Hello,

We are a young company that brings unattended night shifts to small mould and tool shops. Four shops have agreed to take our first cells and want them running by spring. After that we expect to sell 25 a year. What we need is a linear pallet handling cell: an enclosed machine that keeps palletised work on shelves and carries it along the line to and from a milling machine. It should sit in the middle of the market on price.

The pallets exist. They are 320 mm square and 48 mm thick, with work up to 150 mm high, and weigh up to 150 kg loaded. Underneath are four 30 mm studs, 36 mm long, on a 150 mm square. One edge is made for handling. It has two 20 mm bores, 96 mm apart, and midway between them, 6 mm lower, a grooved 16 mm pin that stands out 47 mm. We want at least 16 storage places.

The milling machine stands against a long side of the cell. Its opening is 900 mm wide, from 850 to 1,600 mm above the floor, and we make the tunnel between the two. The pallet's seat is 1,000 mm high, centred 700 mm beyond the cell's wall, and the pallet must go in level and straight. A swap should take under two minutes. Heavy pallets arrive by overhead crane, and nobody should have to step inside to load them.

Space is tight: 1.7 m wide, 3.3 m long with doors shut, 3.5 m of headroom, and a 2.5 t forklift. There is 400 V three-phase, 8 kW, and air at 6 bar. Expect coolant mist and fine chips. The cell must qualify for CE marking, and no pallet may fall if power or air fails.

Our builder is a general machine builder with machining, fabrication, painting and electrical assembly. It has the usual outside suppliers for castings, mouldings, gears, heat treatment and circuit boards.

## Design

**Reaching 1.2 m from a one-metre aisle**

The width decides the layout. I plan a cell 1,500 mm wide, with shelves along the left wall and the machine on the right. That leaves about 1,080 mm of aisle, with the line of travel 510 mm from the right wall's outer face. The machine's seat is then 510 + 700 = 1,210 mm from that line, and the shelf nests are 775 mm away on the other side.

A six-axis robot on a track is the obvious answer, but one for 150 kg sweeps well over a metre even when folded. A telescopic stage on a lift is narrow enough. Its stroke would have to be over 1.1 m from a body that still turns in the aisle, so it needs several nested slides, all open to chips.

I choose a pendulum instead. An 820 mm arm swings on a horizontal shoulder while the lift moves up or down, so the elbow travels in a straight level line. No guide rail enters the machine, and the elbow and wrist that do are sealed. The pallet's centre is 412 mm ahead of the elbow and the shoulder is 100 mm beside the column's axis, so full reach is 100 + 820 + 412 = 1,332 mm. With the arm drawn back 32° past plumb, the pallet's far corner is 448 mm from the turning axis and passes the walls, whose flanges begin at 472.

Five shelf levels run from 390 to 2,140 mm. If the arm only hung, the top level would need the shoulder at about 3.04 m. So the arm also swings over and stands up. It serves the two lower levels hanging and the three upper ones standing, from a shoulder that moves between 485 and 2,235 mm. The column then ends, lid and all, at 2,378 mm.

**Six axes, worst load first**

My mass estimates are 65 kg for the arm, 22 kg for forearm and gripper, and 105 kg for the lift slide.

*Shoulder.* With the arm level, the load gives 150 × 9.81 × 1.232 = 1,813 Nm, and arm and forearm add about 525. A 3 kW, 14.3 Nm servo on a 201:1 cycloidal reducer gives 2,290 Nm continuously and 5,700 at peak; the reducer is rated at 2,450. The 2,340 Nm is slightly above the continuous figure, but it occurs only while the arm swings over. At the machine the need is about 2,080.

The reducer sits in a 25 mm S355 plate that stands 112 mm off the slide, and the arm swings between the two. Two 30 mm posts prop the plate beside the reducer and are also the arm's dead stops. The arm clears the plate by only 2 mm, so both arm face and plate are ground.

*Elbow.* 150 × 9.81 × 0.412 = 606 Nm, plus about 30 for the forearm. A 4.8 Nm motor, a 2:1 belt and a 101:1 reducer give 775.

*Wrist.* It turns about a vertical axis, so it sees inertia only: about 11 kg m². Reaching 56°/s in a quarter of a second takes 43 Nm, and the strain wave drive gives 153. Two 32008 taper roller bearings carry the pallet's 349 Nm of tilt.

*Lift.* 342 kg hangs on the screw, 3.4 kN. A 32 × 20 ball screw with a 9.5 Nm motor at 2:1 gives 5.3 kN.

*Turn.* Taking all 672 kg at 0.3 m radius, 60°/s in half a second needs about 130 Nm, and the drive gives 430. The slewing ring also holds 2.6 kNm of tilt at full reach: 4 × 2,600 / (12 × 0.225) = 3.9 kN on the worst M12.

*Travel.* About 830 kg moves at 1 m/s on size 35 rails, 730 mm apart. A rack drive pushes with 1.8 kN. At each end two 330 J shock absorbers face 415 J, plus 4.5 kN × 0.05 m = 225 J if the motor keeps driving. That is 640 of 660 J on an estimated mass; above 870 kg the speed must come down.

**Holding the pallet**

Two 20 mm pins of 42CrMo4 enter the bores. If they carried everything, each would bend under half of 150 kg at 160 mm: 118 Nm, or 150 MPa. Their tapered noses find a pallet that is up to 3 mm off. A spring drives a bolt across the groove of the pallet's own pin and air withdraws it, so lost air leaves the pallet locked. Sensors report pallet and bolt.

Every motor has a brake that closes without power. Lift and elbow drive through belts, so each has a second brake beyond its belt. The wrist's belt holds no weight.

**Making twenty-five a year, the first ones soon**

Tooling and patterns would cost weeks and never pay back, so nothing is cast or moulded for us. The bed is sawn S235 flat bar welded into a grid. A solid base of the same 50 mm depth, 1.4 × 2.6 m, would weigh 1.4 t and use up most of the forklift's limit. Column and arm are welded from parts that are mostly laser-cut, then folded or rolled. Their rail and reducer seats are machined after welding, because welding pulls them out of true.

Posts are sawn tube with 8 mm walls, thick enough to tap. Panels and doors are 1.9 mm DC01, nearly all folded. The forearm is milled from a 6061 block: it has to be sealed, light and accurately bored. Pinions are turned and hobbed from 42CrMo4. Rails, screw, reducers, servos, chains and slides are bought.

**Crane, guards and cables**

The loading nest sits on a drawer with 700 mm full-extension slides. Drawn out through its own door, the pallet's centre is 270 mm outside the end rail, under a hook. The slides are rated at 225 kg.

Both doors have locking interlocks, and three emergency stops remove torque. Each motor has one hybrid cable. Floor and lift chains bend at 93 mm radius. The turn chain has room for only 53 mm, five diameters of the thickest cable, so every cable in it is of the finest-stranded chain type.

Assembly goes upward: bed, carriage, slewing ring, column, lift, slide, then the arm built on a bench, and last the posts, shelves, cabinet and walls. The turn motor comes out through a hatch in the column's back.

**Against the email**

- Load 150 kg: the static sums above hold, except that the shoulder is briefly 2 % over its continuous torque. Its mean torque over a cycle, and what the ramps add at the reducer, must be worked out before release; to be proved by test.
- Places: met, 15 in the long bay and 4 in the short one, 19 in all for the 16 asked.
- Work 150 mm high: met. The lowest level is the tightest: there the pallet rises 145 mm to pass over the travel motor's guard, and 184 mm of work still clears the shelf above.
- Machine seat: met, 1,332 mm of reach for 1,210, with the shoulder at 1,549 for the seat's height. Level and straight entry needs three axes to keep step; to be tested.
- Machine opening: met. With the studs just clear of the seat, arm and load pass at about 1,000 to 1,470 mm, within 850 to 1,600, and use at most 210 of the 450 mm on either side of the pallet's middle.
- Size: met, 1,500 of 1,700 wide and 2,953 of 3,300 long over handle and stop button. The arm's highest point in its working range is 3,150 of 3,500.
- Mass: about 2.2 t estimated, for a 2.5 t forklift; to be weighed. The truck's load chart must allow it at 750 mm, half the cell's width, and the bed, 10.5 mm off the floor, still needs room for the forks.
- Swap: a worst transfer adds up to about 16 s at rated speeds, so three legs take some 50 s before ramps; to be tested.
- 8 kW: the robot travels and turns only with the arm drawn in or standing up. At steady speed lift and shoulder together take at most (3.4 kN × 0.4 m/s + 2,340 Nm × 1.03 rad/s) / 0.8 = 4.7 kW, fan and controls about 0.5. The ramps' share must be worked out and limited in the drives; to be measured.
- Crane loading from outside: the drawer and door allow it, but only 2 to 3 mm remain beside the pallet's pin. The tolerances of post and slides must be added up first, and the nest moved over if they use that up; to be tested.
- Power or air failure: missed as yet, because at the shoulder the pallet hangs on a single brake. Elsewhere brakes and a spring bolt are there for it; to be tested, the shoulder's two brakes first, each by itself, once it has both.
- CE: to be assessed, including the open top above the 2,700 mm walls and the hatch, 1,140 mm wide and open from 800 to 2,300, which machine and tunnel have to close. Walls of 2,340 mm would leave the rising arm within reach of a raised hand, so closed sheet goes up to 2,700 mm, where ISO 13857 asks for no further distance behind it.
- Mist and chips: to be tested. Forearm and rotary joints are sealed, and the rail blocks and the screw's nut have wipers. On the arm's box round the elbow belt, the lid and the brake plate are bedded in flange sealant, which also closes the hole for the brake's lead and, once the arm is fitted, the two for its lifting eyes. Fan and outlet filter sit in the cabinet's lid and breathe shop air; in its back they would draw mist from the cell over the drives. The lift's screw is open. A lid on the column keeps chips off the lift belt from above, but in front the belt stays open, because the slide passes it by less than 2 mm.
- First cells by spring: nothing waits for tooling; delivery of the bought parts is to be checked.
- Price: not costed; this must be done before release.

Weak spots remain. The shoulder has one brake only; it must get a second on the reducer's input, closing without power and holding at least 2 × 2,340 / 201 = 23 Nm, so that it can stop the arm as well as hold it. That may push the motor farther out, but by no more than the 29 mm of travel past the last nest, which must then be given up: the motor all but touches the cabinet when the shock absorbers are pressed home. The motor's end now swings at 497 mm from the turning axis, while the wall panels' flanges stand in to 472, so the controller must keep the column from turning the motor toward them. Over the hatch the wall stands in the arm's way, so the controller must let the arm swing over only with the column turned toward the service door. The pallet's edge then reaches 1,332 + 160 = 1,492 mm from the turning axis, so the carriage must also stand far enough back for it to clear that door, its posts and its stay. I estimate 300 N/mm sideways at the pallet, about 7 Hz with 150 kg, so moves need soft ramps. At the machine the loaded rail beam sags up to 0.9 mm between ties (two blocks of 3.6 kN, 725 mm span, taken as simply supported), so stations must be taught under load. In the loading opening the pallet's pin passes the post with 3 mm to spare, less 1 mm of play in the nest. The loading height of 390 mm suits a crane better than a person's back.

The model that follows doesn't have the second shoulder brake. Still to be worked out are how its hub sits between the motor and the reducer's input gear, and how far the motor then moves out. The brake must be in the model before I release it for building.

design.py (build123d, millimetres) builds the pieces and their assembly, and ends with product, the parts list, where each made piece names the folder of its shop programs. Its other words: bodies: what moves as one, the first standing still; joins: how the copies of a body hold; joints: a tree, each at 0 in the pose drawn; stops: copies that meet at the end of a range; loops: pins that close a linkage; couples: gears, screws, belts and cables; cables: drawn only; order: each copy with the way it comes from, and how far; show: about six seconds of the product at work; stands: false if it is held, hung or bolted down; mounted: what a wall, door or bench holds; prop: only held or worked on; carries: the load of its use; yearly: how many are made in a year; spec: the ratings, loads, sizes and flows of such a product; turn: leaves its place by turning; drives: what moves each axis; tools: tool points with their payload; unit: two parts of one bought reducer or screw; tolerances: datums, sizes and fits that matter, by piece. Part 1 of 6:

FILE: design.py
"""Linear pallet handler for 150 kg: a carriage on floor rails, a turning column, a lift, and a pendulum arm with elbow, wrist and pallet coupling, between shelves and a machine hatch."""

import math
from collections import namedtuple
from contextlib import contextmanager

from build123d import *


UP, DOWN, LEFT, RIGHT, FRONT, BACK = (0, 0, 1), (0, 0, -1), (-1, 0, 0), (1, 0, 0), (0, -1, 0), (0, 1, 0)
CENTRE = [(0, 0)]


def grid(us, vs):
    return [(u, v) for u in us for v in vs]


def corners(u, v, at=(0, 0)):
    return grid((at[0] - u, at[0] + u), (at[1] - v, at[1] + v))


def both(points):
    """Points on the right, and then their mirror images in reverse: a symmetric outline or hole pattern."""
    return [*points, *((-u, v) for u, v in reversed(points))]


def polar(r, angle, at=(0, 0)):
    return at[0] + r * math.cos(math.radians(angle)), at[1] + r * math.sin(math.radians(angle))


def circle(d, count, start=0, at=(0, 0)):
    return [polar(d / 2, start + 360 * k / count, at) for k in range(count)]


def row(first, pitch, count):
    return [first + pitch * k for k in range(count)]


def about(centres, points):
    return [(u + du, v + dv) for u, v in centres for du, dv in points]


# ---- Stock and standards
T2, T3, T5, T6, T10, T13, T16, T19 = 1.9, 3.04, 4.76, 6.35, 9.53, 12.7, 15.88, 19.05  # sheet and plate gauges
FACED_T, PAD_T, SHIM_T, GASKET_T, GASKET_GAP = 18.6, 12.2, 1.52, 1.5, 1.25  # plates whose seat is ground after welding; the usual shim; rubber, free and squeezed
PITCH = {3: 0.5, 4: 0.7, 5: 0.8, 6: 1, 8: 1.25, 10: 1.5, 12: 1.75, 16: 2}
CLEAR = {3: 3.4, 4: 4.5, 5: 5.5, 6: 6.6, 8: 9, 10: 11, 12: 13.5}  # ISO 273 medium
COUNTERBORE = {4: 8, 6: 11, 8: 15, 10: 18, 12: 20}
CAP_HEAD = {3: (5.5, 2.5), 4: (7, 3), 5: (8.5, 4), 6: (10, 5), 8: (13, 6), 10: (16, 8), 12: (18, 10)}  # ISO 4762: head, key
BUTTON_HEAD = {4: (7.6, 2.2, 2.5), 5: (9.5, 2.75, 3), 6: (10.5, 3.3, 4)}  # ISO 7380: head, height, key
KEY = {11: (4, 1.5), 14: (5, 2), 19: (6, 2.5), 24: (8, 3), 25: (8, 3), 28: (8, 3)}  # DIN 6885: width, height over the shaft
CLINCH_HOLE, STANDOFF_HOLE = 8.7, {3: 4.2, 5: 7.1}
LONG_BEND = 4  # inside radius of the full-height panels and doors
PLAY, TIGHT, CUP_TIGHT, LEAD_IN, KEY_PLAY, BACKLASH, FINE_PITCH = 0.05, 0.02, 0.04, 0.5, 0.3, 0.1, 1.5
DOWEL_D, DOWEL_L, DOWEL_DEPTH, GROMMET_HOLE = 16, 30, 17, 42
DOWEL_SLIP, DOWEL_POSITION = DOWEL_D + 0.03, 0.025  # the spacer's dowels are pressed into one piece and slip into the next
PIN_D, PIN_L, PIN_OUT, PIN_DEPTH, CLOCK_DEPTH, FLANGE_PIN = 8, 16, 5, 13, 10, (6, 12)  # pins that guides are pushed against, and that clock flanges
PANEL_HOLE = 22.5  # IEC 60947-5-1 mounting hole
POST_WALL, RAIL_WALL, LEG_WALL, TUBE_FILLET = 8, 6, 4, 2  # a tube's wall is as thick as its threads are wide

# ---- Bought drives: square flange, pilot, bolt circle, screw, flange thickness, shaft, its length, body length, height of the plug
Servo = namedtuple("Servo", "frame pilot circle screw flange shaft stub length plug")
TRAVEL_MOTOR = Servo(130, 110, 145, 8, 12, 24, 55, 190, 28)
TURN_MOTOR = Servo(100, 95, 115, 8, 12, 19, 55, 165, 28)
LIFT_MOTOR = Servo(130, 110, 145, 8, 12, 24, 55, 230, 28)
SHOULDER_MOTOR = Servo(150, 130, 165, 10, 14, 28, 55, 235, 36)
ELBOW_MOTOR = Servo(100, 95, 115, 8, 12, 19, 55, 183, 28)
WRIST_MOTOR = Servo(60, 50, 70, 5, 8, 11, 30, 100, 28)
GEARBOX, GEARBOX_PILOT, GEARBOX_CIRCLE, GEARBOX_FLANGE, GEARBOX_L, GEARBOX_SHAFT, GEARBOX_NECK = 115, 110, 130, 12, 140, 25, 6
BIG_PULLEY, SMALL_PULLEY, BELT_PITCH, BELT_W, PULLEY_W, SHAFT_END = 52, 26, 5, 25, 30, 19  # HTD 5M
GEARHEAD_PULLEY, WRIST_PULLEY, WRIST_PITCH, WRIST_BELT_W, WRIST_PULLEY_W, GEARHEAD_SHAFT = 48, 24, 3, 9, 12, 14  # HTD 3M
PULLEYS = {  # teeth, pitch, width, bore, hub, its length, set screw, rims
    "Big pulley": (BIG_PULLEY, BELT_PITCH, PULLEY_W, SHAFT_END, 76, 14, 8, False),
    "Lift pulley": (SMALL_PULLEY, BELT_PITCH, PULLEY_W, LIFT_MOTOR.shaft, 38, 14, 5, True),
    "Elbow pulley": (SMALL_PULLEY, BELT_PITCH, PULLEY_W, ELBOW_MOTOR.shaft, 38, 14, 5, True),
    "Gearhead pulley": (GEARHEAD_PULLEY, WRIST_PITCH, WRIST_PULLEY_W, GEARHEAD_SHAFT, 28, 7, 4, False),
    "Wrist pulley": (WRIST_PULLEY, WRIST_PITCH, WRIST_PULLEY_W, WRIST_MOTOR.shaft, 22, 7, 3, True),
}
PLUG_D, PLUG_ENDS = 24, (12, 67)
RAIL_W, RAIL_H, RAIL_L, RAIL_SEAT, GUIDE_H, BLOCK_W, BLOCK_L, BLOCK_HOLES = 34, 29, 2120, 17, 48, 70, 112, 25  # ISO 12090 size 35
RAIL_HOLES = row(20, 80, 27)
RAIL_PINS, BLOCK_PINS = row(60, 400, 6), grid([(BLOCK_W + PIN_D) / 2], (-BLOCK_HOLES, BLOCK_HOLES))  # beside the master rail of each pair, and its blocks
BUFFER_D, BUFFER_L, LONG_BUFFER_L, TURN_BUFFER = 40, 60, 80, 30
SHOCK_D, SHOCK_L, SHOCK_STROKE, SHOCK_OUT, SHOCK_RING = 33, 110, 50, 69, (42, 7)  # M33 x 1.5 shock absorber

# ---- Bed; x = 0 is the line of travel, y = 0 the front of the door
TIE_Z, TIE_W, TIE_T, RAIL_Z = 10.5, 120, 20, 60
BED_Z = TIE_Z + TIE_T
BEAM_T = RAIL_Z - BED_Z
FRONT_TIE_Y, TIES_Y, END_Y = 105, (450, 1175, 1900), 2630
BED_END = END_Y + TIE_W / 2
FRONT_FEET, TIE_FEET, END_FEET = (-460, 270), (-860, -450, 438), (-860, -260, 130)
ANCHOR, FOOT_PAD = (0, -85), (60, 8)  # the outer feet have a lug for a floor anchor
TRACK, TRACK_Y, BEAM_Y, BEAM_W = 365, 240, 166, 100
BEAM_PINS = grid([-(RAIL_W + PIN_D) / 2], [TRACK_Y + y for y in RAIL_PINS])
RACK_BEAM_X, FLOOR_BEAM_X = -173, 200
RACK_X, RACK_SIZE, RACK_MODULE, RACK_TEETH, TRAVEL_TEETH = -212, 24, 2, (196, 88), 32  # pitch line; teeth before and behind the pinion
RACK_HOLES, RACK_PINS = grid([RACK_X + 13], row(880, 125, 14)), grid([RACK_X + RACK_SIZE - RACK_MODULE + PIN_D / 2], row(940, 500, 4))
TREAD_X, TREAD_L, TREAD_PITCH, TREAD_RIB = (-160, 305), 798, 58, (34, 5, 2)
TREADS_Y = row(560, 800, 3)
TREAD_HOLES = grid((-149, FLOOR_BEAM_X), (-380, 380))
TREAD_RIBS = [(-105 + TREAD_PITCH * i, TREAD_PITCH * (j - 5.5), 90 * ((i + j) % 2)) for i in range(7) for j in range(12)]
TROUGH_X, TROUGH_Y, TRAVEL_CHAIN_X, TRAVEL_CHAIN_Y = (-645, -480), (160, 2380), -545, 1040
TROUGH_HOLES = grid([-622], (-30, 30))
CHAIN_H, CHAIN_PITCH, CHAIN_HOLES, CHAIN_R = 32, 45, grid((-15, 15), [15]), 93  # the floor and lift chains' bow, nine times their thickest cable
FLOOR_LINKS, LIFT_LINKS = 28, 34  # each reaches past its axis's ends, until the shock absorbers or buffers are pressed home

# ---- Enclosure
WALL_L, WALL_R, HEIGHT, WALL_D, SKIRT_H = -990, 510, 2700, 40, 125
POST, POST_Z, FOOT_HOLES, DOOR_POST_Y, FRONT_POST_X = 50, BED_Z + 20, (-44, 12, 44), 70, -675
CREASE_X, JAMB_L, JAMB_R, PLINTH_X, FOLD = -706, -356, 338, -314, 38
SHELF_POST_X, SIDE_POST_X = WALL_L + WALL_D + POST / 2, WALL_R - WALL_D - POST / 2
CORNER_Y, END_FACE, PANEL_TOP, CROWN_TOP = TIES_Y[0] - POST / 2, END_Y + POST / 2, 2300, HEIGHT - WALL_D
PANEL_W, APRON_W, APRON_TOP, PANEL_HOLES, RIGHT_WALL_Y = 742, 1136, 800, (-280, 280), 31
LEFT_PANELS = row(END_FACE - PANEL_W / 2, -PANEL_W - 1, 3)
RIGHT_PANELS = (RIGHT_WALL_Y + PANEL_W / 2, END_FACE - PANEL_W / 2)
HATCH_Y = sum(RIGHT_PANELS) / 2
CROWN_Z, LINTEL_X, LINTEL_Z, LINTEL_SCREWS = PANEL_TOP + WALL_D, (-948, -472), 2290, (-860, -560)  # the lintel is over the loading door
SILL_H, FLOOR_GAP = 120, 3
SILL_Z, TOP_RAIL_Z = SKIRT_H - SILL_H / 2, HEIGHT - WALL_D / 2
CORNER = [(SHELF_POST_X + POST / 2, CORNER_Y), (WALL_L, CORNER_Y), (CREASE_X, 0)]
SILL_SCREW, MID_SCREW, RAIL_SCREW, END_RAIL_SCREW, SKIRT_SCREW = 85, PANEL_TOP + 27, HEIGHT - 13, HEIGHT - 27, 100
SKIN_SCREWS, PLINTH_SCREWS, HEADER_SCREWS, FOLD_HOLE = (170, 580, 1400, 2230, 2600), (70, 190), (2298, 2660), 24
DOOR_Z, DOOR_TOP, DOOR_D, DOOR_GAP, DOOR_BORDER, PANE_T, PANE_LAP = 244, 2264, 30, 4, 59, 6, 23
DOOR_SPAN, LOADING_SPAN = JAMB_R - JAMB_L, 380  # between the jambs
WINDOW_X, WINDOW_Z = (DOOR_GAP + DOOR_BORDER, DOOR_SPAN - DOOR_GAP - DOOR_BORDER), (DOOR_Z + DOOR_BORDER, DOOR_TOP - DOOR_BORDER)
DOOR_OPENS, STAY_L, STAY_W, STAY_T, STAY_Z, STAY_ANCHOR, STAY_PIN = 110, 140, 20, 4, 2246.5, (120, 75), (200, 16)
Hang = namedtuple("Hang", "lap opens shoe side")  # a door's lap over its hinge post, its opening, the shift of its stay's shoe that stops it there, and the side of its pins' set screws
SERVICE_HANG, LOADING_HANG = Hang(0, DOOR_OPENS, 0, RIGHT), Hang(40, 90, -37.5, LEFT)  # open, the loading door lies behind its post's face, out of the pallet's way
STAY_SCREWS, STAY_STUDS = grid((DOOR_POST_Y - 10, DOOR_POST_Y + 10), [STAY_Z - 1.5]), grid((STAY_PIN[0] - 21, STAY_PIN[0] + 21), [STAY_Z - 8.5])
PIVOT_D, BUSH_D = 10, 12
PIVOT, PIVOT_W, PIVOTS_Z = (22, 16), 36, (DOOR_Z - 1 - T19, DOOR_TOP + 1.1)
PIVOT_SCREWS, PIVOT_EDGE = grid((DOOR_POST_Y - 10, DOOR_POST_Y + 10), [T19 / 2]), PIVOT_W - PIVOT[0]
STIFFENER, STIFFENER_IN, STUD_IN, STUDS_Z, DOOR_STOPS, LOADING_STOPS = (20, 40, 4), 40, 52, row(-900, 600, 4), (330, 2180), (790, 2180)
LOADING_STIFFENER, LOADING_HEEL = (20, 30, 4), 25  # shallow: the pallet's gripping pin passes the one, and the flange at the hinge swings past the end panel's screws
DOOR_MIDDLE = (DOOR_Z + DOOR_TOP) / 2
HANDLE_Z, HANDLE_L, HANDLE_D, HANDLE_IN, HANDLE_OUT = 1058, 380, 20, 20, (-44, -45)
HANDLE_ARMS = (HANDLE_Z - T13 / 2, HANDLE_Z + HANDLE_L + T13 / 2)
LOCK_Y, LOCK_Z, LOCK_W, LOCK_IN, LOCK_SCREWS, TONGUE_STUDS = 47, 1250, 38, 22, (-100, -40), (-32, 32)
WELL_Y, WELL_Z, WELL_SIZE, WELL_D, INNER_STOP_Z, INNER_STOP_T, INNER_STOP_SCREWS = 150, 1400, (100, 380), 34, 1500, 20, (-32, 32)
WELL_DEVICES = {"Stop button": 130, "Reset button": 50, "Door button": -10, "Mode switch": -70, "Pendant socket": -140}  # round the corner from the service door
SHELVES_Z, SHELF_X, SHELF_LIP, SHELF_SCREWS, NEST_X = row(390, 1750 / 4, 5), (-945, -612), 60, (-45, -125), -775
SHELF_HOLES = [*grid([SHELF_POST_X], SHELF_SCREWS), (FRONT_POST_X, SHELF_SCREWS[0])]
LONG_BAY, SHORT_BAY, LONG_NESTS, NEST_HOLE = TIES_Y[2] - TIES_Y[0] - POST - SHIM_T, END_Y - TIES_Y[2] - POST - SHIM_T, (-380, 0, 380), 32
TABLE_X, TABLE_Y, TABLE_Z, TABLE_RIM, TABLE_SCREW, AIR_HOLE = (-546, -375), (2160, END_Y - POST / 2 - T6), 340, 62, 305, (-470, 2560)
TABLE_LEG, LEG_Z, DRAWER_NEST, NEST_BOSS = (-448, 2425), 42, (-730, 2265), (42, 50)
RUNNER_T, RUNNER_H, RUNNER_L, RUNNER_Y, RUNNER_Z, RUNNER_SCREWS = 19, 76, 700, 1940, 299, grid(row(60, 135, 5), [0])  # full-extension telescopic slides
DRAWER_W, DRAWER_Y, DRAWER_BEAM, DRAWER_SCREWS = 288, (1945, 2645), (16, 80), (255, 355)
DRAWER_BAY, DRAWER_SPAN = (TIES_Y[2] + POST / 2 + SHIM_T + T6, TABLE_Y[1]), DRAWER_W / 2 + RUNNER_T
CABINET_X, CABINET_Z, CABINET_Y, CABINET_D, CABINET_SCREWS = (-470, 250), (615, 2215), 2620, 240, (1000, 1415, 1830)  # it stands back from the shoulder motor while the shock absorbers give
CABINET_POSTS = (CABINET_X[0] - POST / 2, CABINET_X[1] + POST / 2)
END_PANEL_SCREWS = [*grid((*CABINET_POSTS, SIDE_POST_X), SKIN_SCREWS), (SHELF_POST_X, SKIN_SCREWS[0])]
LID_STANDS, LID_OVER, RIM_W, FOAM, DEVICE_NECK, TERMINAL_H, TAB = 5, 8, 18, (8, 4.5), 40, 12, 20
LID_X, LID_Y, LID_OPENS = (CABINET_X[0] - LID_OVER, CABINET_X[1] + LID_OVER), CABINET_Y + CABINET_D + LID_STANDS, 130
LID_HINGE, LID_LEVELS, LEAF_T, LEAF_H = (LID_X[1] + 9, LID_Y - DOOR_D - 2), (900, 1930), 6, 50
FIXED_LEAF, MOVING_LEAF, LATCH_X, LATCH_L, LATCH_BITE = grid([-18], (-38, -12)), grid([17], (12, 38)), -430, 18, 5.5
FAN, FAN_CUT, FAN_HOLES, FANS = 323, 292, corners(153, 120), [(-245, 810), (-245, 2015)]  # in the lid, where they breathe shop air
PLATE_HOLES, PLATE_LIFT = grid((-420, 200), (1040, 1790)), 20
ENTRY, ENTRY_PITCH, ENTRY_WAYS, ENTRY_SCREWS = (20, CABINET_Y + 16), 15, 13, grid((-112, 112), [0])
LID_DEVICES = {"Stop button": (-380, 1500), "Reset button": (-380, 1430), "Door button": (-380, 1370)}  # beside the loading door
WALL_DEVICES = dict(zip(("Main switch", "Mains inlet", "Machine socket"), grid([CABINET_Y + 155], (1760, 790, 680))))  # in the fixed right wall
DEVICES = {  # width, height, depth, and places on the mounting plate
    "Servo drive": (70, 260, 170, grid(row(-345, 78, 6), [1250])),
    "Supply module": (100, 260, 170, [(140, 1250)]),
    "Motion controller": (200, 130, 90, [(-280, 1620)]),
    "Safety relay": (45, 130, 110, [(-90, 1620)]),
    "Power supply": (65, 130, 125, [(20, 1620)]),
    "Circuit breaker": (54, 90, 75, [(140, 1620)]),
}
EARTH_STUD, LID_EARTH_STUD, BED_EARTH_X, COLUMN_EARTH = (190, 940), (150, 900), 60, (-84, -55)
AIR_UNIT_Z, AIR_SCREWS = 526, (-15, 15)

# ---- Carriage, turntable and column; y = 0 is the column's axis
COLUMN_Y, TRAVEL = 1625, (-1080, 450)
CARRIAGE_X, CARRIAGE_Y, CARRIAGE_Z, CARRIAGE_T = 405, (-270, 230), RAIL_Z + GUIDE_H, 31
DECK_Z = CARRIAGE_Z + CARRIAGE_T
TRAVEL_BLOCKS = grid((-TRACK, TRACK), (-200, 165))
CARRIAGE_PINS = about(TRAVEL_BLOCKS[:2], BLOCK_PINS)
STOP_T, STOP_H, STOP_HOLES, SHOCK_Z = 40, 88, grid((-27, 27), [0]), GUIDE_H + CARRIAGE_T / 2
STOPS_Y = (COLUMN_Y + TRAVEL[0] + CARRIAGE_Y[0] - SHOCK_OUT - STOP_T / 2, COLUMN_Y + TRAVEL[1] + CARRIAGE_Y[1] + SHOCK_OUT + STOP_T / 2)
TRAVEL_DRIVE = (RACK_X - RACK_MODULE * TRAVEL_TEETH / 2, 410)
PINION_HUB, PINION_HUB_D, TRAVEL_FACE, TURN_FACE = 16, 44, 28, 36
CARRIAGE_BEAM, CARRIAGE_BEAM_X, NIPPLE, TOW_SCREWS = (40, 80), (-272, 322), (-48, 24), grid((-64, 64), [0])
BLOCK_NIPPLES = grid((-262, -245, 262, 280), [-25])  # their lines to the four blocks are left out
GREASE_EXIT, GREASE_HOLE, LINE_HOLE = (NIPPLE[0], 4), (0, -152), 8.5
DRIVE_SCREWS, GUARD_Y, GUARD_SCREWS = [*grid(row(-300, 50, 3), [205]), (-300, -60)], 319, grid((-290, -200), [295])
DRIVER_X, DRIVER_Z, DRIVER_D, DRIVER_POST_X, DRIVER_SCREWS = (-620, -277), (150, 262), 160, -298, grid([-311], (168, 238))
LOOM_Z = round(BED_Z + T3 + CHAIN_H / 2 + 2 * CHAIN_R)
DRIVER_Y = CARRIAGE_Y[0] - POST - T2
DRIVER_NOTCH = (85, 50)  # the hood's corner clears the drawer's frame while the shock absorbers give
DRIVER_POST_SCREWS = grid((DRIVER_POST_X - 13, DRIVER_POST_X + 13), [CARRIAGE_T / 2])
RING_Z, RING_H, RING_PILOT, RING_RACE, RING_MODULE, RING_TEETH, TURN_TEETH = DECK_Z - 3, 44, 330, 270, 3, 114, 19
RING_OUTER, RING_INNER = circle(304, 12, 15), circle(225, 12, 15)
TURNTABLE_Z, TURNTABLE_T, TURNTABLE_D, SWING_R, WELL_DEPTH, TAIL_STEP = 227, 50, 410, 312, 27, 15  # its top
TURN_DRIVE = (0, RING_MODULE * (RING_TEETH + TURN_TEETH) / 2)
FOOT_SCREWS, FOOT_DOWELS = both([(100, 66), (178, 208), (120, 268)]), both([(45, 75)])
CARRIAGE_EYES, TURNTABLE_EYES = grid((-260, 260), (-150, 60)), both([(60, -165), (170, 120)])  # tapped for lifting eyes
# The turn chain lies on its side: an outer run on the carriage, a bow, and an inner run on the column. The bow goes 0.41 of the column's angle
TURN, INNER_RUN, OUTER_RUN, TURN_CHAIN_W, CHAIN_START, BOW_ANGLE, CHAIN_EXIT = (-185, 85), 240, 346, 92, 141, 218, 110
TURN_CHAIN_SCREWS, CHEEK_SCREWS = [polar(OUTER_RUN + r, CHAIN_START + 0.5) for r in (-11, 11)], grid((72, 97), [262])
DOG_ANGLE, DOG_R, DOG, DOG_H, LEDGE_ARC = 130, 249, 30, 34, 150  # the dog under the turntable's tail, and the inner run's floor
TRAY_Z, TRAY_R, TRAY_POSTS, TRAY_SCREW, FENCE_H, FENCE_ARC = CARRIAGE_Z + CARRIAGE_BEAM[1], (268, 370), grid([-390], (-60, 60)), (-255, -290), 25, (138, 256)
FENCE_R, INNER_RUN_Z = OUTER_RUN + CHAIN_H / 2 + 2, TRAY_Z + T2 + 0.5
BOW_R, BOW_CENTRE = (OUTER_RUN - INNER_RUN) / 2, polar((OUTER_RUN + INNER_RUN) / 2, BOW_ANGLE)
COLUMN_Z = TURNTABLE_Z + FACED_T
COLUMN_TOP = COLUMN_Z + RAIL_L
COLUMN_X, LIFT_TRACK, BAR_Y, BAR_W, BAR_T = 198, 155, 69, 80, 19.5
BAR_BACK, WEB_Y, WEB_FLOOR = BAR_Y + BAR_T, 115, 65
SHELL = both([(COLUMN_X, BAR_BACK), (COLUMN_X, 150), (85, 281)])
SHELL_L, FLAP_W = RAIL_L + 10, 140  # the shell passes the lift screw's end, and the column's lid lies on it
FLAP_SCREWS = grid((-45, 45), [COLUMN_Z + SHELL_L - 18])
PORT = (*((a + b) / 2 for a, b in zip(SHELL[-2], SHELL[-3])), 330)  # cables enter in the middle of the left slanted wall
SLANT = tuple((Vector(SHELL[-2]) - Vector(SHELL[-3])).cross(Vector(UP)).normalized())
WEB = both([(150, BAR_BACK), (116, BAR_BACK), (WEB_FLOOR, WEB_Y)])[::-1]
WEB_OPENINGS = [(194, 50, 295), (160, 66, 403), (194, 32, 822), (194, 65, 1066), (194, 65, 1500)]  # width, height, level
SCREW_Y, SCREW_D, SCREW_LEAD, JOURNAL, BEARING_D, BEARING_W, BEARING_SHOULDER = 60, 32, 20, 25, 52, 15, 45
MOUNT_W, MOUNT_Y, MOUNT_SCREW = 120, (25, WEB_Y - PAD_T), 47
FOOT_MOUNT, HEAD_MOUNT = (330, 30, [15]), (2262, 45, [11, 34])  # level, height, rows of screws
HEAD_Z = HEAD_MOUNT[0] + HEAD_MOUNT[1]
PAD_W, HEAD_PAD_TAIL, HEAD_PINS = 126, 115, both([(25, HEAD_MOUNT[1] / 2)])  # the pads reach to the web's folds
CAP_SCREWS, BRAKE_SCREWS, BRAKE_D, BRAKE_L, LIFT_BELT_Z = circle(66, 4, 45), circle(82, 4, 45), 102, 42, HEAD_Z + 15
LIFT_CENTRES, LEDGE_Z, LEDGE_SCREWS = 138.5, 2282, grid([118], (140, 200))
LIFT_STROKE, LIFT_DOWN, YOKE_TOP = 1750, 1415, 305
TOP_STOP_W, TOP_STOP_SCREWS = 45, grid([BAR_Y + 10], (2300, 2340))
LIFT_CHAIN_X, LIFT_CHAIN_W, LIFT_CHAIN_Z, CHANNEL_SCREWS = -249, 62, (1360, 2350), grid([118], (1300, 1800, 2240))

# ---- Slide; z = 0 is the shoulder's level
SLIDE_Z, SLIDE_W, SLIDE_H, SLIDE_T, SLIDE_BACK, SHOULDER_X = 1900, 400, 466, 25, BAR_Y - GUIDE_H, 100
SLIDE_FRONT = SLIDE_BACK - SLIDE_T
LIFT_BLOCKS = grid((-LIFT_TRACK, LIFT_TRACK), (-162, 73))
SLIDE_SPARES = grid((-100, -20, 20, 100), (-200, 200))  # tapped for lifting eyes
SLIDE_BORES, SLIDE_NIPPLE, SLIDE_PINS = both([(130, 185), (180, 195)]), (-104, -170), about(LIFT_BLOCKS[2:], [(-x, z) for x, z in BLOCK_PINS])
SLIDE_WINDOW = ((-112, 20), (0, 118), 15)
RELIEFS = {"pulley relief": (((-26, 26), (55, 260), 12), 5), "brake relief": (((-40, 40), (-260, -120), 12), 14)}  # in its back
NUT_Z, NUT_H, NUT_D, NUT_FLANGE, NUT_PORT = -100, 80, 56, 14, 202.5  # DIN 69051-5 nut with hole pattern 1; its grease port lies between two screws
NUT_SCREWS, BRACKET_SCREWS, LIFT_BUFFERS = both([polar(71 / 2, a) for a in (-45, 0, 45)]), corners(58, 20, (0, NUT_Z + NUT_H / 2)), both([(90, 43)])
TOP_STOP_Z = YOKE_TOP + LIFT_STROKE + NUT_H + LONG_BUFFER_L + BUFFER_L
TRUSS_BACK, TRUSS_T, TRUSS_H, SPACER_X, SPACER_W = -116, 25, 296, -180, 40
TRUSS_FRONT, SPACER_L = TRUSS_BACK - TRUSS_T, SLIDE_FRONT - TRUSS_BACK
SPACER_POSTS, SPACER_POST_D = [(-58, -16), (-75, 133)], 30  # close to the reducer, in the sector that the arm leaves free
SPACER_SCREWS, SPACER_DOWELS, LUBRICATOR = grid([SPACER_X], (-118, 0, 118)), grid([SPACER_X], (-72, 72)), (-130, -130)
SHOULDER_PILOT, SHOULDER_SPIGOT, SHOULDER_CASE, SHOULDER_OUTPUT, CASE_FLANGE, SHOULDER_REAR = 240, 100, circle(259, 16), circle(140, 12, 15), 25, 59
ADAPTER_D, ADAPTER_T, ADAPTER_PILOT, ADAPTER_SCREWS, DRUM_L, DRUM_ARC, DRUM_SCREWS = 204, 30, 120, circle(180, 6), 95, 359, (30, 150, 270)
DRUM_R, KEY_HOLE, DRUM_RIB = ADAPTER_D / 2 + 0.25, 8.5, 24
GUIDE_X, GUIDE_Y, GUIDE_Z, GUIDE_SCREWS, HOOD_Z, HOOD_SCREWS = -299, -10, (-87, 534), grid([8], (-45, 20, 170)), 195, grid((-20, 20), [-38])
GUIDE_HOLE, CHANNEL_Y = (-220, 518), GUIDE_Y + 2 * T3 + CHAIN_H + 2 * CHAIN_R
MOVING_LINKS = 5
MOVING_END = LIFT_CHAIN_Z[1] - SLIDE_Z - MOVING_LINKS * CHAIN_PITCH

# ---- Arm; it hangs along -z from the shoulder
ARM_L, ARM_W, ARM_ANGLE, ARM_SWING, ARM_FRONT, BAND_H, BAND_R = 820, 190, 26, (-38, 200), -114, 69, 90
ARM_BACK = ARM_FRONT + FACED_T + BAND_H + T6
ELBOW = (0, -ARM_L)
ELBOW_PILOT, ELBOW_SPIGOT, ELBOW_CASE, ELBOW_OUTPUT, ELBOW_FACE = 150, 50, circle(170, 12, 15), circle(80, 8, 22.5), 46
ELBOW_CENTRES, ELBOW_BELT_Y, ELBOW_PLATE_SCREWS = 377, -84, corners(65, 40)
ELBOW_DRIVE = (0, ELBOW_CENTRES - ARM_L)
ARM_LID_SCREWS, ARM_EYES, SHOULDER_CLOCK, ELBOW_CLOCK = grid((-69, 69), row(-150, -195, 4)), both([(70, -255)]), [(70, 0)], [(40, 0)]
LID_END, BRAKE_PLATE_SCREWS, BRAKE_LEAD, ELBOW_BRAKE_D, ELBOW_BRAKE_L = -755, about([ELBOW], both([(69, 45), (50, -55)])), (68, -530), 94, 19
COVER_Z, COVER_Y, COVER_INLET, COVER_OUTLET = (-565, -288), -312, (-15, -265), (-62, -275)
COVER_SCREWS = grid([ARM_FRONT + 8], (-540, -313))
HOSE_R, HOSE_D, HOSE_Y, HOSE_ARC, HOSE_RIBS, HOSE_SCREWS = 128, 46, -265, (-72, 144), 24, grid((45, 65), [-172])
TONGUE_Y, TONGUE_SCREWS = HOSE_Y + 25, grid((43, 67), [-214])

# ---- Forearm; its origin is on the elbow's axis, in its middle plane
FOREARM_W, FOREARM_TAIL, FOREARM_Z, LID_H, WRIST_X = 120, -70, (-68, 58), 22, 175
FOREARM_Y = ARM_FRONT - ELBOW_FACE - FOREARM_W / 2
BAY_FLOOR, DRIVE_FLOOR, GEARHEAD_Z, WRIST_CENTRES, LID_ROOF = 35, 44, 30, 90.8, 4
BAY, CABLE_WAY, PLUG_WAY, PLUG_WAY_DEPTH, MOTOR_WELL = ((-60, 46), (-58, 50), 22), ((20, 70), (-50, 24), 11), ((22, 70), (-15, 15), 11), 48, ((-34, 33), (-34, 34), 10)
BAY_COVER, WELL_COVER = ((-67, 78), (-66, 56)), ((-40, 40), (-48, 48))
WRIST_DRIVE = (WRIST_X - WRIST_CENTRES, 0)
WRIST_PLATE_SCREWS, GEARHEAD_D, GEARHEAD_FLANGE, GEARHEAD_SCREWS = corners(18, 39), 90, 110, circle(100, 8, 22.5)
SPLINE_T, CAP_T, CAP_BOSS, INPUT_BEARING, WRIST_CLOCK = 10, 6, (44, 15), (20, 32, 10), [(-30, 0)]
FOREARM_LID_SCREWS, BAY_SCREWS, WELL_SCREWS = grid([-63], (-25, 25)) + grid([105], (-53, 53)), grid((-60, 46), (-59, 49)), corners(22, 41, WRIST_DRIVE)
SPINDLE_D, SPINDLE_FLANGE, SPINDLE_Z, SPINDLE_SCREWS, WRIST_BORE, WRIST_BEARINGS, WRIST_BEARING_W = 40, 76, -82, circle(60, 6, 30), 68, (-61, -34), 19
SPINDLE_THREAD, SPINDLE_RELIEF, SPINDLE_BORE, SEAL_D, WRIST_SHOULDER, WRIST_BELT_Z = (-15, -5), (37.6, 3), 25, 50, 62, 62
BOARD, BOARD_AT, BOARD_HOLES, BOARD_LIFT, VALVE_AT, VALVE_SCREWS, BAY_OUTLET = (76, 28, 1.6), (-7, -40), corners(34, 10), 8, (-10, 36), grid((-12, 12), [0]), (15, -5)
OUTLET_D, OUTLET_WAYS, GRIP_WAYS = 19, [(4, -3, 3), (3, 4, 3), (-3, 2, 4), (-3, -4, 4)], {"air": -9, "signal": -1.5, "wrist": 7.5}  # each lead has a sealed way of its own

# ---- Gripper and pallet; x = 0 is the wrist's axis
GRIPPER_X, GRIPPER_W, GRIPPER_Z, NOSE_X, NOSE_Z = (-41, 62), 130, (-130, -74), 77, (-112, -78)
CARRY_PINS, CARRY_D, CARRY_IN, CARRY_OUT, CLIP_AT, CLIP_EYE = both([(48, -94)]), 20, 55, 85, (-25, -99), (12, 5.5)
TIGHT_R, FREE_R = (CARRY_D + 0.045) / 2, (CARRY_D - 0.1) / 2
CARRY_PROFILE = [(TIGHT_R - 0.5, -CARRY_IN), (TIGHT_R, 2 - CARRY_IN), (TIGHT_R, -1), (FREE_R, 0), (FREE_R, CARRY_OUT - 8), (FREE_R - 3, CARRY_OUT)]
GRIP_Z, GRIP_D, BOLT, BOLT_D, BOLT_STROKE, BOLT_THREAD = -100, 16, (44, -110), 10, 15, (5, 12)
CYLINDER_L, CYLINDER_SCREWS, BOLT_L, ROD_OUT, SENSOR_AT, SENSOR_SCREWS = 45, grid((-12.5, 12.5), [-12.5]), 55, 17, (48, -111), grid((-7, 7), [0])
PALLET, PALLET_T, PALLET_Z, PALLET_BOSS = 320, 40, -71, 8  # its top; zero-point pallet with studs on a 150 square and holes on a 50 grid
PALLET_STUDS, WORK_SCREWS, PALLET_GRID = corners(75, 75), corners(125, 125), grid(row(-125, 50, 6), row(-125, 50, 6))
STUD_THREAD = 20
WORK_H, WORK_GROOVES, GROOVE_W, GROOVE_DEPTH = 160, row(9, 15.3, 10), 6, 5

# ---- Posts: place, holes in one wall (face, thread or diameter, [(across, level)]), and holes right through for the rails' screws
SHELF_TAPS, STOP_TAPS = [(0, z + dz) for z in SHELVES_Z for dz in SHELF_SCREWS], grid([0], DOOR_STOPS)
PIVOT_TAPS = [(y - DOOR_POST_Y, level + z) for level in PIVOTS_Z for y, z in PIVOT_SCREWS]
LOCK_TAPS, SKIN_TAPS, CABINET_TAPS = [(0, LOCK_Z + z) for z in LOCK_SCREWS], grid([0], SKIN_SCREWS), grid([10], CABINET_SCREWS)
SIDE_HOLES, END_HOLES = [(RIGHT, SILL_SCREW), (RIGHT, MID_SCREW), (RIGHT, RAIL_SCREW)], [(FRONT, END_RAIL_SCREW)]
TABLE_TAPS, AIR_TAPS = grid((-11, 11), [TABLE_SCREW]), [(0, AIR_UNIT_Z + z) for z in AIR_SCREWS]
STAY_TAPS, INNER_STOP_TAPS, LEAD_HOLES = about([(-DOOR_POST_Y, 0)], STAY_SCREWS), [(0, INNER_STOP_Z + z) for z in INNER_STOP_SCREWS], grid([0], (180, 1070))
POSTS = {
    "First shelf post": ((SHELF_POST_X, TIES_Y[0]), [(BACK, 8, SHELF_TAPS), (FRONT, 6, [(0, SKIRT_SCREW), *SKIN_TAPS])], SIDE_HOLES),
    "Middle shelf post": ((SHELF_POST_X, TIES_Y[2]), [(FRONT, 8, SHELF_TAPS), (BACK, 8, SHELF_TAPS)], SIDE_HOLES),
    "Last shelf post": ((SHELF_POST_X, END_Y), [(FRONT, 8, SHELF_TAPS), (RIGHT, 6, LOCK_TAPS), (RIGHT, 8, grid([0], LOADING_STOPS)), (RIGHT, 11, LEAD_HOLES), (BACK, 6, SKIN_TAPS[:1])], SIDE_HOLES + END_HOLES),
    "Front post": ((FRONT_POST_X, TIES_Y[0]), [(FRONT, 8, SHELF_TAPS[::2]), (BACK, 8, SHELF_TAPS[::2])], []),
    "Hinge post": ((JAMB_L - T2 - POST / 2, DOOR_POST_Y), [(RIGHT, 8, PIVOT_TAPS), (RIGHT, 6, SKIN_TAPS + STAY_TAPS)], []),
    "Lock post": ((JAMB_R + T2 + POST / 2, DOOR_POST_Y), [(LEFT, 6, LOCK_TAPS + INNER_STOP_TAPS + SKIN_TAPS), (LEFT, 8, STOP_TAPS)], []),
    "Side post": ((SIDE_POST_X, DOOR_POST_Y), [], SIDE_HOLES),
    "End post": ((SIDE_POST_X, END_Y), [(BACK, 6, SKIN_TAPS)], SIDE_HOLES + END_HOLES),
    "Left cabinet post": ((CABINET_POSTS[0], END_Y), [(RIGHT, 8, CABINET_TAPS), (LEFT, 8, PIVOT_TAPS), (LEFT, 6, STAY_TAPS), (BACK, 6, SKIN_TAPS), (FRONT, 6, TABLE_TAPS + AIR_TAPS), (FRONT, 8, grid([0], DRAWER_SCREWS))], END_HOLES),
    "Right cabinet post": ((CABINET_POSTS[1], END_Y), [(LEFT, 8, CABINET_TAPS), (BACK, 6, SKIN_TAPS)], END_HOLES),
}

# ======== Features; each works on the part that is being built
CUT, HANG, STAND = Mode.SUBTRACT, (Align.CENTER, Align.CENTER, Align.MAX), (Align.CENTER, Align.CENTER, Align.MIN)


def spots(way, level, points=CENTRE):
    """Places on a face that looks that way at that level; the points give the other two coordinates in the order x, y, z."""
    k = [abs(v) for v in way].index(1)
    return [Plane((*p[:k], level, *p[k:]), x_dir=RIGHT if k else BACK, z_dir=way).location for p in points]


def across(y):
    """The upright plane at y, drawn in x and z; it looks toward the door."""
    return Plane.XZ.offset(-y)


def block(xs, ys, zs, mode=Mode.ADD):
    with Locations((sum(xs) / 2, sum(ys) / 2, sum(zs) / 2)):
        Box(*(abs(b - a) for a, b in (xs, ys, zs)), mode=mode)


def pad(plane, us, vs, height, radius=0, mode=Mode.ADD):
    """A rectangle with round corners, raised or sunk."""
    with BuildSketch(plane) as sketch, Locations((sum(us) / 2, sum(vs) / 2)):
        Rectangle(us[1] - us[0], vs[1] - vs[0])
        if radius:
            fillet(sketch.vertices(), radius)
    extrude(sketch.sketch, height, dir=plane.z_dir, mode=mode)


def recess(plane, shape, depth):
    us, vs, radius = shape
    pad(plane, us, vs, depth, radius, CUT)


def prism(plane, points, height, radius=0, mode=Mode.ADD):
    with BuildSketch(plane) as sketch:
        Polygon(*points, align=None)
        if radius:
            fillet(sketch.vertices(), radius)
    extrude(sketch.sketch, height, dir=plane.z_dir, mode=mode)


def bosses(where, d, height):
    with Locations(*where):
        Cylinder(d / 2, height, align=STAND)


def holes(where, d, depth):
    with Locations(*where):
        Cylinder(d / 2, depth, align=HANG, mode=CUT)


def blind_holes(where, d, depth):
    """Holes that end in the point of a 140 degree drill."""
    holes(where, d, depth)
    with Locations(*where), Locations((0, 0, -depth)):
        Cone(0, d / 2, d / 2 * math.tan(math.radians(20)), align=HANG, mode=CUT)


def blind_taps(where, m, depth):
    blind_holes(where, round(m - PITCH[m] + 0.01, 1), depth + 3 * PITCH[m])
    holes(where, m, depth)


def counterbores(where, m, depth, sunk=None):
    holes(where, CLEAR[m], depth)
    holes(where, COUNTERBORE[m], sunk or m + 1)


def lead_in(where, d):
    with Locations(*where):
        Cone(d / 2, d / 2 + LEAD_IN, LEAD_IN, align=HANG, mode=CUT)


def seat(where, d, depth):
    """A bore for a pilot or a bearing, H7, with its lead-in."""
    holes(where, d, depth)
    lead_in(where, d)


def turned(start, steps, edge=0, mode=Mode.ADD):
    """A shaft along z from start; each step is a diameter and where it ends. Its outer edges are broken by edge."""
    points, sizes = [(0, start)], [0, *(d for d, _ in steps), 0]
    for k, (d, end) in enumerate(steps):
        first, last = (edge * (d - sizes[n] > 2 * edge) for n in (k, k + 2))
        points += [(d / 2 - first, start), (d / 2, start + first), (d / 2, end - last), (d / 2 - last, end)]
        start = end
    with BuildSketch(Plane.XZ) as half:
        Polygon(*dict.fromkeys([*points, (0, start)]), align=None)
    revolve(half.sketch, Axis.Z, mode=mode)


def hexagon(flats, z, height, mode=Mode.ADD):
    with BuildSketch(Plane.XY.offset(z)) as sketch:
        RegularPolygon(flats / 2, 6, major_radius=False)
    extrude(sketch.sketch, height, mode=mode)


def key(d, zs):
    block((d / 4, d / 2 + KEY[d][1]), (-KEY[d][0] / 2, KEY[d][0] / 2), zs)


def keyed_bore(d, zs):
    holes(spots(UP, zs[1]), d, zs[1] - zs[0])
    block((0, d / 2 + KEY[d][1] + KEY_PLAY), (-KEY[d][0] / 2, KEY[d][0] / 2), zs, CUT)


def tube(plane, w, h, wall, length):
    with BuildSketch(plane) as section:
        RectangleRounded(w, h, wall + TUBE_FILLET)
        RectangleRounded(w - 2 * wall, h - 2 * wall, TUBE_FILLET, mode=CUT)
    extrude(section.sketch, length)


def rolled(r, t, height, arc):
    """Part of a ring about z, from +x on."""
    with BuildSketch(Plane.XZ) as section, Locations((r, 0)):
        Rectangle(t, height, align=Align.MIN)
    revolve(section.sketch, Axis.Z, arc)


def folded(plane, path, t, length, radius=None):
    """Sheet that lies to the left of a path, bent at its corners; the inside radius is one thickness unless given."""
    path, radius = [Vector(p) for p in path], radius or t
    ways = [(b - a).normalized() for a, b in zip(path, path[1:])]
    lefts = [Vector(-w.Y, w.X) for w in ways]
    other = [p + (a + b) * (t / (1 + a.dot(b))) for p, a, b in zip(path, lefts[:1] + lefts, lefts + lefts[-1:])]
    with BuildSketch(plane) as section:
        Polygon(*path, *other[::-1], align=None)
        for p, q, a, b in zip(path[1:], other[1:], ways, ways[1:]):
            outside, inside = (p, q) if a.cross(b).Z > 0 else (q, p)
            fillet(section.vertices().sort_by_distance(inside)[0], radius)
            fillet(section.vertices().sort_by_distance(outside)[0], radius + t)
    extrude(section.sketch, length, dir=plane.z_dir)


def pan(xs, zs, t, left, right, bottom, top, radius=None):
    """A panel with its face at y = 0, and flanges of these depths folded back; 0 leaves an edge plain."""
    (x0, x1), (z0, z1), bend = xs, zs, t + (radius or t)
    a, b, c, d = x0 + bend * bool(left), x1 - bend * bool(right), z0 + bend * bool(bottom), z1 - bend * bool(top)
    block((a, b), (0, t), (c, d))
    if left:
        folded(Plane.XY.offset(c), [(x0, left), (x0, 0), (a + t, 0)], t, d - c, radius)
    if right:
        folded(Plane.XY.offset(c), [(b - t, 0), (x1, 0), (x1, right)], t, d - c, radius)
    if bottom:
        folded(Plane.YZ.offset(a), [(0, c + t), (0, z0), (bottom, z0)], t, b - a, radius)
    if top:
        folded(Plane.YZ.offset(a), [(top, z1), (0, z1), (0, d - t)], t, b - a, radius)


def gear(module, teeth, z, width):
    """Involute spur teeth of 20 degrees about z, the first on +x."""
    r = module * teeth / 2
    base, root, tip = r * math.cos(math.radians(20)), r - 1.25 * module, r + module
    unwound = lambda at: math.tan(a := math.acos(min(base / at, 1))) - a
    half = lambda at: math.degrees((math.pi * module / 2 - BACKLASH) / (2 * r) + unwound(r) - unwound(at))
    radii = [max(base, root - 0.1) + (tip - max(base, root - 0.1)) * share for share in (0, 0.1, 0.3, 0.6, 1)]
    lower, upper = ([polar(at, side * half(at)) for at in [root - 1, *radii]] for side in (-1, 1))
    with BuildSketch() as tooth:
        with BuildLine():
            Polyline(upper[1], upper[0], lower[0], lower[1])
            Spline(*lower[1:])
            ThreePointArc(lower[-1], (tip, 0), upper[-1])
            Spline(*upper[:0:-1])
        make_face()
    with BuildSketch(Plane.XY.offset(z)) as sketch:
        Circle(root)
        with PolarLocations(0, teeth):
            add(tooth.sketch)
    extrude(sketch.sketch, width, dir=UP)


# ======== Bed
def tie(left, feet, taps, small_taps=(), earth=()):
    """A flat bar across the line, tapped for levelling feet, posts, the chain trough and the earth wire."""
    with BuildPart() as part:
        block((left, WALL_R - WALL_D), (-TIE_W / 2, TIE_W / 2), (0, TIE_T))
        holes(spots(UP, TIE_T, grid(feet, [0])), 16, TIE_T)
        holes(spots(UP, TIE_T, taps), 8, TIE_T)
        if small_taps:
            holes(spots(UP, TIE_T, small_taps), 6, TIE_T)
        if earth:
            blind_taps(spots(UP, TIE_T, earth), 5, 10)
    return part.part


def posts_at(y):
    return [at[0] for at, _, _ in POSTS.values() if at[1] == y]


def make_front_tie():
    return tie(-640, FRONT_FEET, grid(posts_at(DOOR_POST_Y), FOOT_HOLES[1:]))


def make_tie():
    return tie(WALL_L + WALL_D, TIE_FEET, grid((SHELF_POST_X, FRONT_POST_X), FOOT_HOLES[::2]), TROUGH_HOLES)


def make_end_tie():
    return tie(WALL_L + WALL_D, END_FEET, grid(posts_at(END_Y), FOOT_HOLES[::2]), earth=[(BED_EARTH_X, 0)])


def make_rail_beam():
    with BuildPart() as part:
        block((-BEAM_W / 2, BEAM_W / 2), (BEAM_Y, BED_END), (0, BEAM_T))
        holes(spots(UP, BEAM_T, [(0, TRACK_Y + y) for y in RAIL_HOLES]), 8, BEAM_T)
        holes(spots(UP, BEAM_T, about(grid([0], STOPS_Y), STOP_HOLES)), 10, BEAM_T)
        blind_holes(spots(UP, BEAM_T, BEAM_PINS), PIN_D, PIN_DEPTH)
    return part.part


def tread_taps(x):
    return [(u - x, v) for u, v in about(grid([0], TREADS_Y), TREAD_HOLES) if abs(u - x) < POST]


def make_rack_beam():
    with BuildPart() as part:
        block((-35, 35), (FRONT_TIE_Y - TIE_W / 2, BED_END), (0, BEAM_T))
        holes(spots(UP, BEAM_T, about([(-RACK_BEAM_X, 0)], RACK_HOLES) + tread_taps(RACK_BEAM_X)), 6, BEAM_T)
        blind_holes(spots(UP, BEAM_T, about([(-RACK_BEAM_X, 0)], RACK_PINS)), PIN_D, PIN_DEPTH)
    return part.part

def make_floor_beam():
    with BuildPart() as part:
        block((-25, 25), (FRONT_TIE_Y - TIE_W / 2, BED_END), (0, BEAM_T))
        holes(spots(UP, BEAM_T, tread_taps(FLOOR_BEAM_X)), 6, BEAM_T)
    return part.part


def make_tread_plate():
    """Floor plate with embossed ribs, turned by turns."""
    length, width, rise = TREAD_RIB
    with BuildPart() as rib:
        with BuildSketch():
            Rectangle(length + 2 * rise, width + 2 * rise)
        extrude(amount=rise, taper=45)
    with BuildPart() as part:
        block(TREAD_X, (-TREAD_L / 2, TREAD_L / 2), (0, T3))
        for z, mode in ((T3, Mode.ADD), (0, CUT)):
            with Locations(*(Location((x, y, z), angle) for x, y, angle in TREAD_RIBS)):
                add(rib.part, mode=mode)
        holes(spots(UP, T3, TREAD_HOLES), CLEAR[6], T3)
    return part.part


def make_chain_trough():
    left, right = TROUGH_X
    with BuildPart() as part:
        folded(across(TROUGH_Y[1]), [(left, 60), (left, 0), (right, 0), (right, 60)], T3, TROUGH_Y[1] - TROUGH_Y[0])
        holes(spots(UP, T3, about(grid([0], TIES_Y), TROUGH_HOLES)), CLEAR[6], T3)
        holes(spots(UP, T3, [(TRAVEL_CHAIN_X + x, TRAVEL_CHAIN_Y - along) for x, along in CHAIN_HOLES]), CLINCH_HOLE, T3)
    return part.part


def make_end_stop():
    with BuildPart() as part:
        block((-40, 40), (-STOP_T / 2, STOP_T / 2), (0, STOP_H))
        counterbores(spots(UP, STOP_H, STOP_HOLES), 10, STOP_H)
        holes(spots(BACK, STOP_T / 2, [(0, SHOCK_Z)]), SHOCK_D + 0.5, STOP_T)
    return part.part


# ======== Frame, shelves and walls
def make_post_foot():
    """The hole that the post covers vents it."""
    with BuildPart() as part:
        block((-POST / 2, POST / 2), (-TIE_W / 2, TIE_W / 2), (0, POST_Z - BED_Z))
        holes(spots(DOWN, 0, grid([0], FOOT_HOLES)), CLEAR[8], POST_Z - BED_Z)
    return part.part


def post(name, top=HEIGHT):
    _, taps, through = POSTS[name]
    with BuildPart() as part:
        tube(Plane.XY.offset(POST_Z), POST, POST, POST_WALL, top - POST_Z)
        for way, m, points in taps:
            holes(spots(way, sum(way) * POST / 2, points), m, POST_WALL)
        for way, z in through:
            holes(spots(way, sum(way) * POST / 2, [(0, z)]), CLEAR[6], POST)
    return part.part


def make_first_shelf_post():
    return post("First shelf post")


def make_middle_shelf_post():
    return post("Middle shelf post")


def make_last_shelf_post():
    return post("Last shelf post")


def make_front_post():
    return post("Front post", SHELVES_Z[-1] + 200)  # it carries shelves only


def make_hinge_post():
    return post("Hinge post")


def make_lock_post():
    return post("Lock post")


def make_side_post():
    return post("Side post")


def make_end_post():
    return post("End post")


def make_left_cabinet_post():
    return post("Left cabinet post")


def make_right_cabinet_post():
    return post("Right cabinet post")


def wall_rail(inward, start, height, panels, way, screw):
    """A tube along a side wall, tapped for the panels on the face that looks that way, and for the posts on its inner side."""
    posts = [at[1] for at, _, _ in POSTS.values() if at[0] == (SHELF_POST_X if inward == RIGHT else SIDE_POST_X)]
    with BuildPart() as part:
        tube(across(END_FACE), WALL_D, height, RAIL_WALL, END_FACE - start)
        holes(spots(way, sum(way) * height / 2, [(0, y + dy) for y, dy in grid(panels, PANEL_HOLES)]), 6, WALL_D if way == DOWN else RAIL_WALL)  # a top rail is tapped above too, for the crown
        holes(spots(inward, sum(inward) * WALL_D / 2, grid(posts, [screw])), 6, RAIL_WALL)
    return part.part


def make_left_sill():
    return wall_rail(RIGHT, CORNER_Y + 1, SILL_H, LEFT_PANELS, UP, SILL_SCREW - SILL_Z)


def make_right_sill():
    return wall_rail(LEFT, RIGHT_WALL_Y, SILL_H, (*RIGHT_PANELS, HATCH_Y), UP, SILL_SCREW - SILL_Z)


def make_left_top_rail():
    return wall_rail(RIGHT, CORNER_Y + 1, WALL_D, LEFT_PANELS, DOWN, RAIL_SCREW - TOP_RAIL_Z)


def make_right_top_rail():
    return wall_rail(LEFT, RIGHT_WALL_Y, WALL_D, (*RIGHT_PANELS, HATCH_Y), DOWN, RAIL_SCREW - TOP_RAIL_Z)


def make_end_rail():
    with BuildPart() as part:
        tube(Plane.YZ.offset(WALL_L), WALL_D, WALL_D, RAIL_WALL, WALL_R - WALL_L)
        holes(spots(FRONT, -WALL_D / 2, grid(posts_at(END_Y), [END_RAIL_SCREW - TOP_RAIL_Z])), 6, RAIL_WALL)
        holes(spots(DOWN, -WALL_D / 2, grid(LINTEL_SCREWS, [0])), 6, RAIL_WALL)
    return part.part


def shelf(bay, nests):
    """A folded shelf; each nest is four holes that take a pallet's studs."""
    back, front = SHELF_X
    with BuildPart() as part:
        folded(across(bay / 2 - T6), [(front, -SHELF_LIP), (front, 0), (back, 0), (back, -SHELF_LIP)], T5, bay - 2 * T6)
        holes(spots(UP, 0, about(grid([NEST_X], nests), PALLET_STUDS)), NEST_HOLE, T5)
    return part.part


def make_long_shelf():
    return shelf(LONG_BAY, LONG_NESTS)


def make_short_shelf():
    return shelf(SHORT_BAY, [0])


def make_shelf_bracket():
    back, front = SHELF_X
    with BuildPart() as part:
        prism(across(T6 / 2), [(back - 3, 5), (back - 3, -145), (back + 45, -145), (front + 3, -SHELF_LIP), (front + 3, 5)], T6, 3)
        holes(spots(BACK, T6 / 2, SHELF_HOLES), CLEAR[8], T6)
    return part.part


def make_shelf_shim():
    """It fills what a shelf leaves between its posts; the fitter takes a gauge up or down as the gap asks."""
    back, front, (high, low) = SHELF_POST_X, FRONT_POST_X, SHELF_SCREWS
    with BuildPart() as part:
        prism(across(SHIM_T), [(back - 23, high + 15), (back - 23, low - 15), (back + 23, low - 15), (back + 23, high - 15), (front + 23, high - 15), (front + 23, high + 15)], SHIM_T, 3)
        holes(spots(FRONT, 0, SHELF_HOLES), CLEAR[8], SHIM_T)
    return part.part


def drawer_plate(xs, zs, screws, small_screws=()):
    """An end of the drawer's frame, welded to its beams and screwed to the posts."""
    with BuildPart() as part:
        pad(across(T6), xs, zs, T6, 3)
        holes(spots(FRONT, 0, screws), CLEAR[8], T6)
        if small_screws:
            holes(spots(FRONT, 0, small_screws), CLEAR[6], T6)
    return part.part


DRAWER_HOLES, RIGHT_DRAWER_HOLES = about([(0, SHELVES_Z[0])], SHELF_HOLES), grid([CABINET_POSTS[0]], DRAWER_SCREWS)


def make_drawer_back_plate():
    return drawer_plate((SHELF_POST_X - 23, DRAWER_NEST[0] + DRAWER_SPAN + DRAWER_BEAM[0] + 5), (250, 360), DRAWER_HOLES)


def make_left_drawer_bracket():
    return drawer_plate((SHELF_POST_X - 23, DRAWER_NEST[0] - DRAWER_SPAN), (250, 360), DRAWER_HOLES[:2])


def make_right_drawer_bracket():
    return drawer_plate((DRAWER_NEST[0] + DRAWER_SPAN, CABINET_POSTS[0] + 23), (240, 370), RIGHT_DRAWER_HOLES, about([(CABINET_POSTS[0], 0)], TABLE_TAPS))


def make_drawer_beam():
    w, h = DRAWER_BEAM
    with BuildPart() as part:
        block((-w / 2, w / 2), DRAWER_BAY, (-h / 2, h / 2))
        holes(spots(RIGHT, w / 2, about([(RUNNER_Y, 0)], RUNNER_SCREWS)), CLEAR[6], w)
    return part.part


def make_drawer():
    """It brings the loading nest out through the open door, to where a crane hook can hang over it."""
    half, (back, front), low = DRAWER_W / 2, DRAWER_Y, RUNNER_Z - RUNNER_H / 2 - TABLE_Z
    with BuildPart() as part:
        folded(across(front), [(half, low), (half, 0), (-half, 0), (-half, low)], T5, front - back)
        holes(spots(RIGHT, half, about([(RUNNER_Y, RUNNER_Z - TABLE_Z)], RUNNER_SCREWS)), CLEAR[6], DRAWER_W)
        holes(spots(UP, 0, about([(0, DRAWER_NEST[1])], PALLET_STUDS)), 9, T5)  # drains
        with BuildSketch(), Locations((0, front - 40)):
            SlotOverall(130, 35)  # hand hole
        extrude(amount=-T5, mode=CUT)
    return part.part


def make_loading_table():
    """The fixed table beside the drawer. Drawn upright like a panel: its z runs along the line."""
    with BuildPart() as part:
        pan(TABLE_X, TABLE_Y, T3, *[TABLE_RIM] * 4)
        holes(spots(FRONT, 0, [AIR_HOLE]), GROMMET_HOLE, T3)
        holes(spots(UP, TABLE_Y[1], [(CABINET_POSTS[0] + x, TABLE_Z - z) for x, z in TABLE_TAPS]), CLEAR[6], T3)
    return part.part


def make_table_leg():
    with BuildPart() as part:
        tube(Plane.XY, POST, POST, LEG_WALL, TABLE_Z - T3 - LEG_Z)
    return part.part


def make_leg_plate():
    """It closes the leg and takes a levelling foot."""
    with BuildPart() as part:
        pad(Plane.XY.offset(-T16), *[(-POST / 2, POST / 2)] * 2, T16, LEG_WALL + TUBE_FILLET)
        holes(spots(UP, 0), 16, T16)
    return part.part


def make_nest_boss():
    """Four of them take the studs, and lift the pallet so far that the gripper clears the drawer."""
    with BuildPart() as part:
        bosses(spots(UP, 0), *NEST_BOSS)
        holes(spots(DOWN, 0), NEST_HOLE, NEST_BOSS[1])
    return part.part


def wall_panel(width, top, window=None):
    with BuildPart() as part:
        pan((-width / 2, width / 2), (0, top - SKIRT_H), T2, *[WALL_D - 2] * 4, LONG_BEND)
        holes(spots(DOWN, 0, grid(PANEL_HOLES, [WALL_D / 2])), CLEAR[6], top)
        if window:
            pad(across(T2), *window, T2, T2, CUT)
    return part.part


def make_wall_panel():
    return wall_panel(PANEL_W, PANEL_TOP)


def make_control_panel():
    """The wall panel next to the service door, with a window for the control well."""
    middle = WELL_Y - RIGHT_PANELS[0], WELL_Z - SKIRT_H
    return wall_panel(PANEL_W, PANEL_TOP, [(at - size / 2 + T2, at + size / 2 - T2) for at, size in zip(middle, WELL_SIZE)])


def make_control_well():
    """Sunk in the wall, so that nothing stands out toward the machines."""
    with BuildPart() as part:
        pan(*((-size / 2, size / 2) for size in WELL_SIZE), T2, *[WELL_D] * 4)
        holes(spots(FRONT, 0, grid([0], WELL_DEVICES.values())), PANEL_HOLE, T2)
    return part.part


def make_hatch_apron():
    """Under the hatch where a machine docks; the holes in its top take the machine's tunnel."""
    return wall_panel(APRON_W, APRON_TOP)  # that machine closes the hatch, and its guard is wired in by the machine socket; it is left out
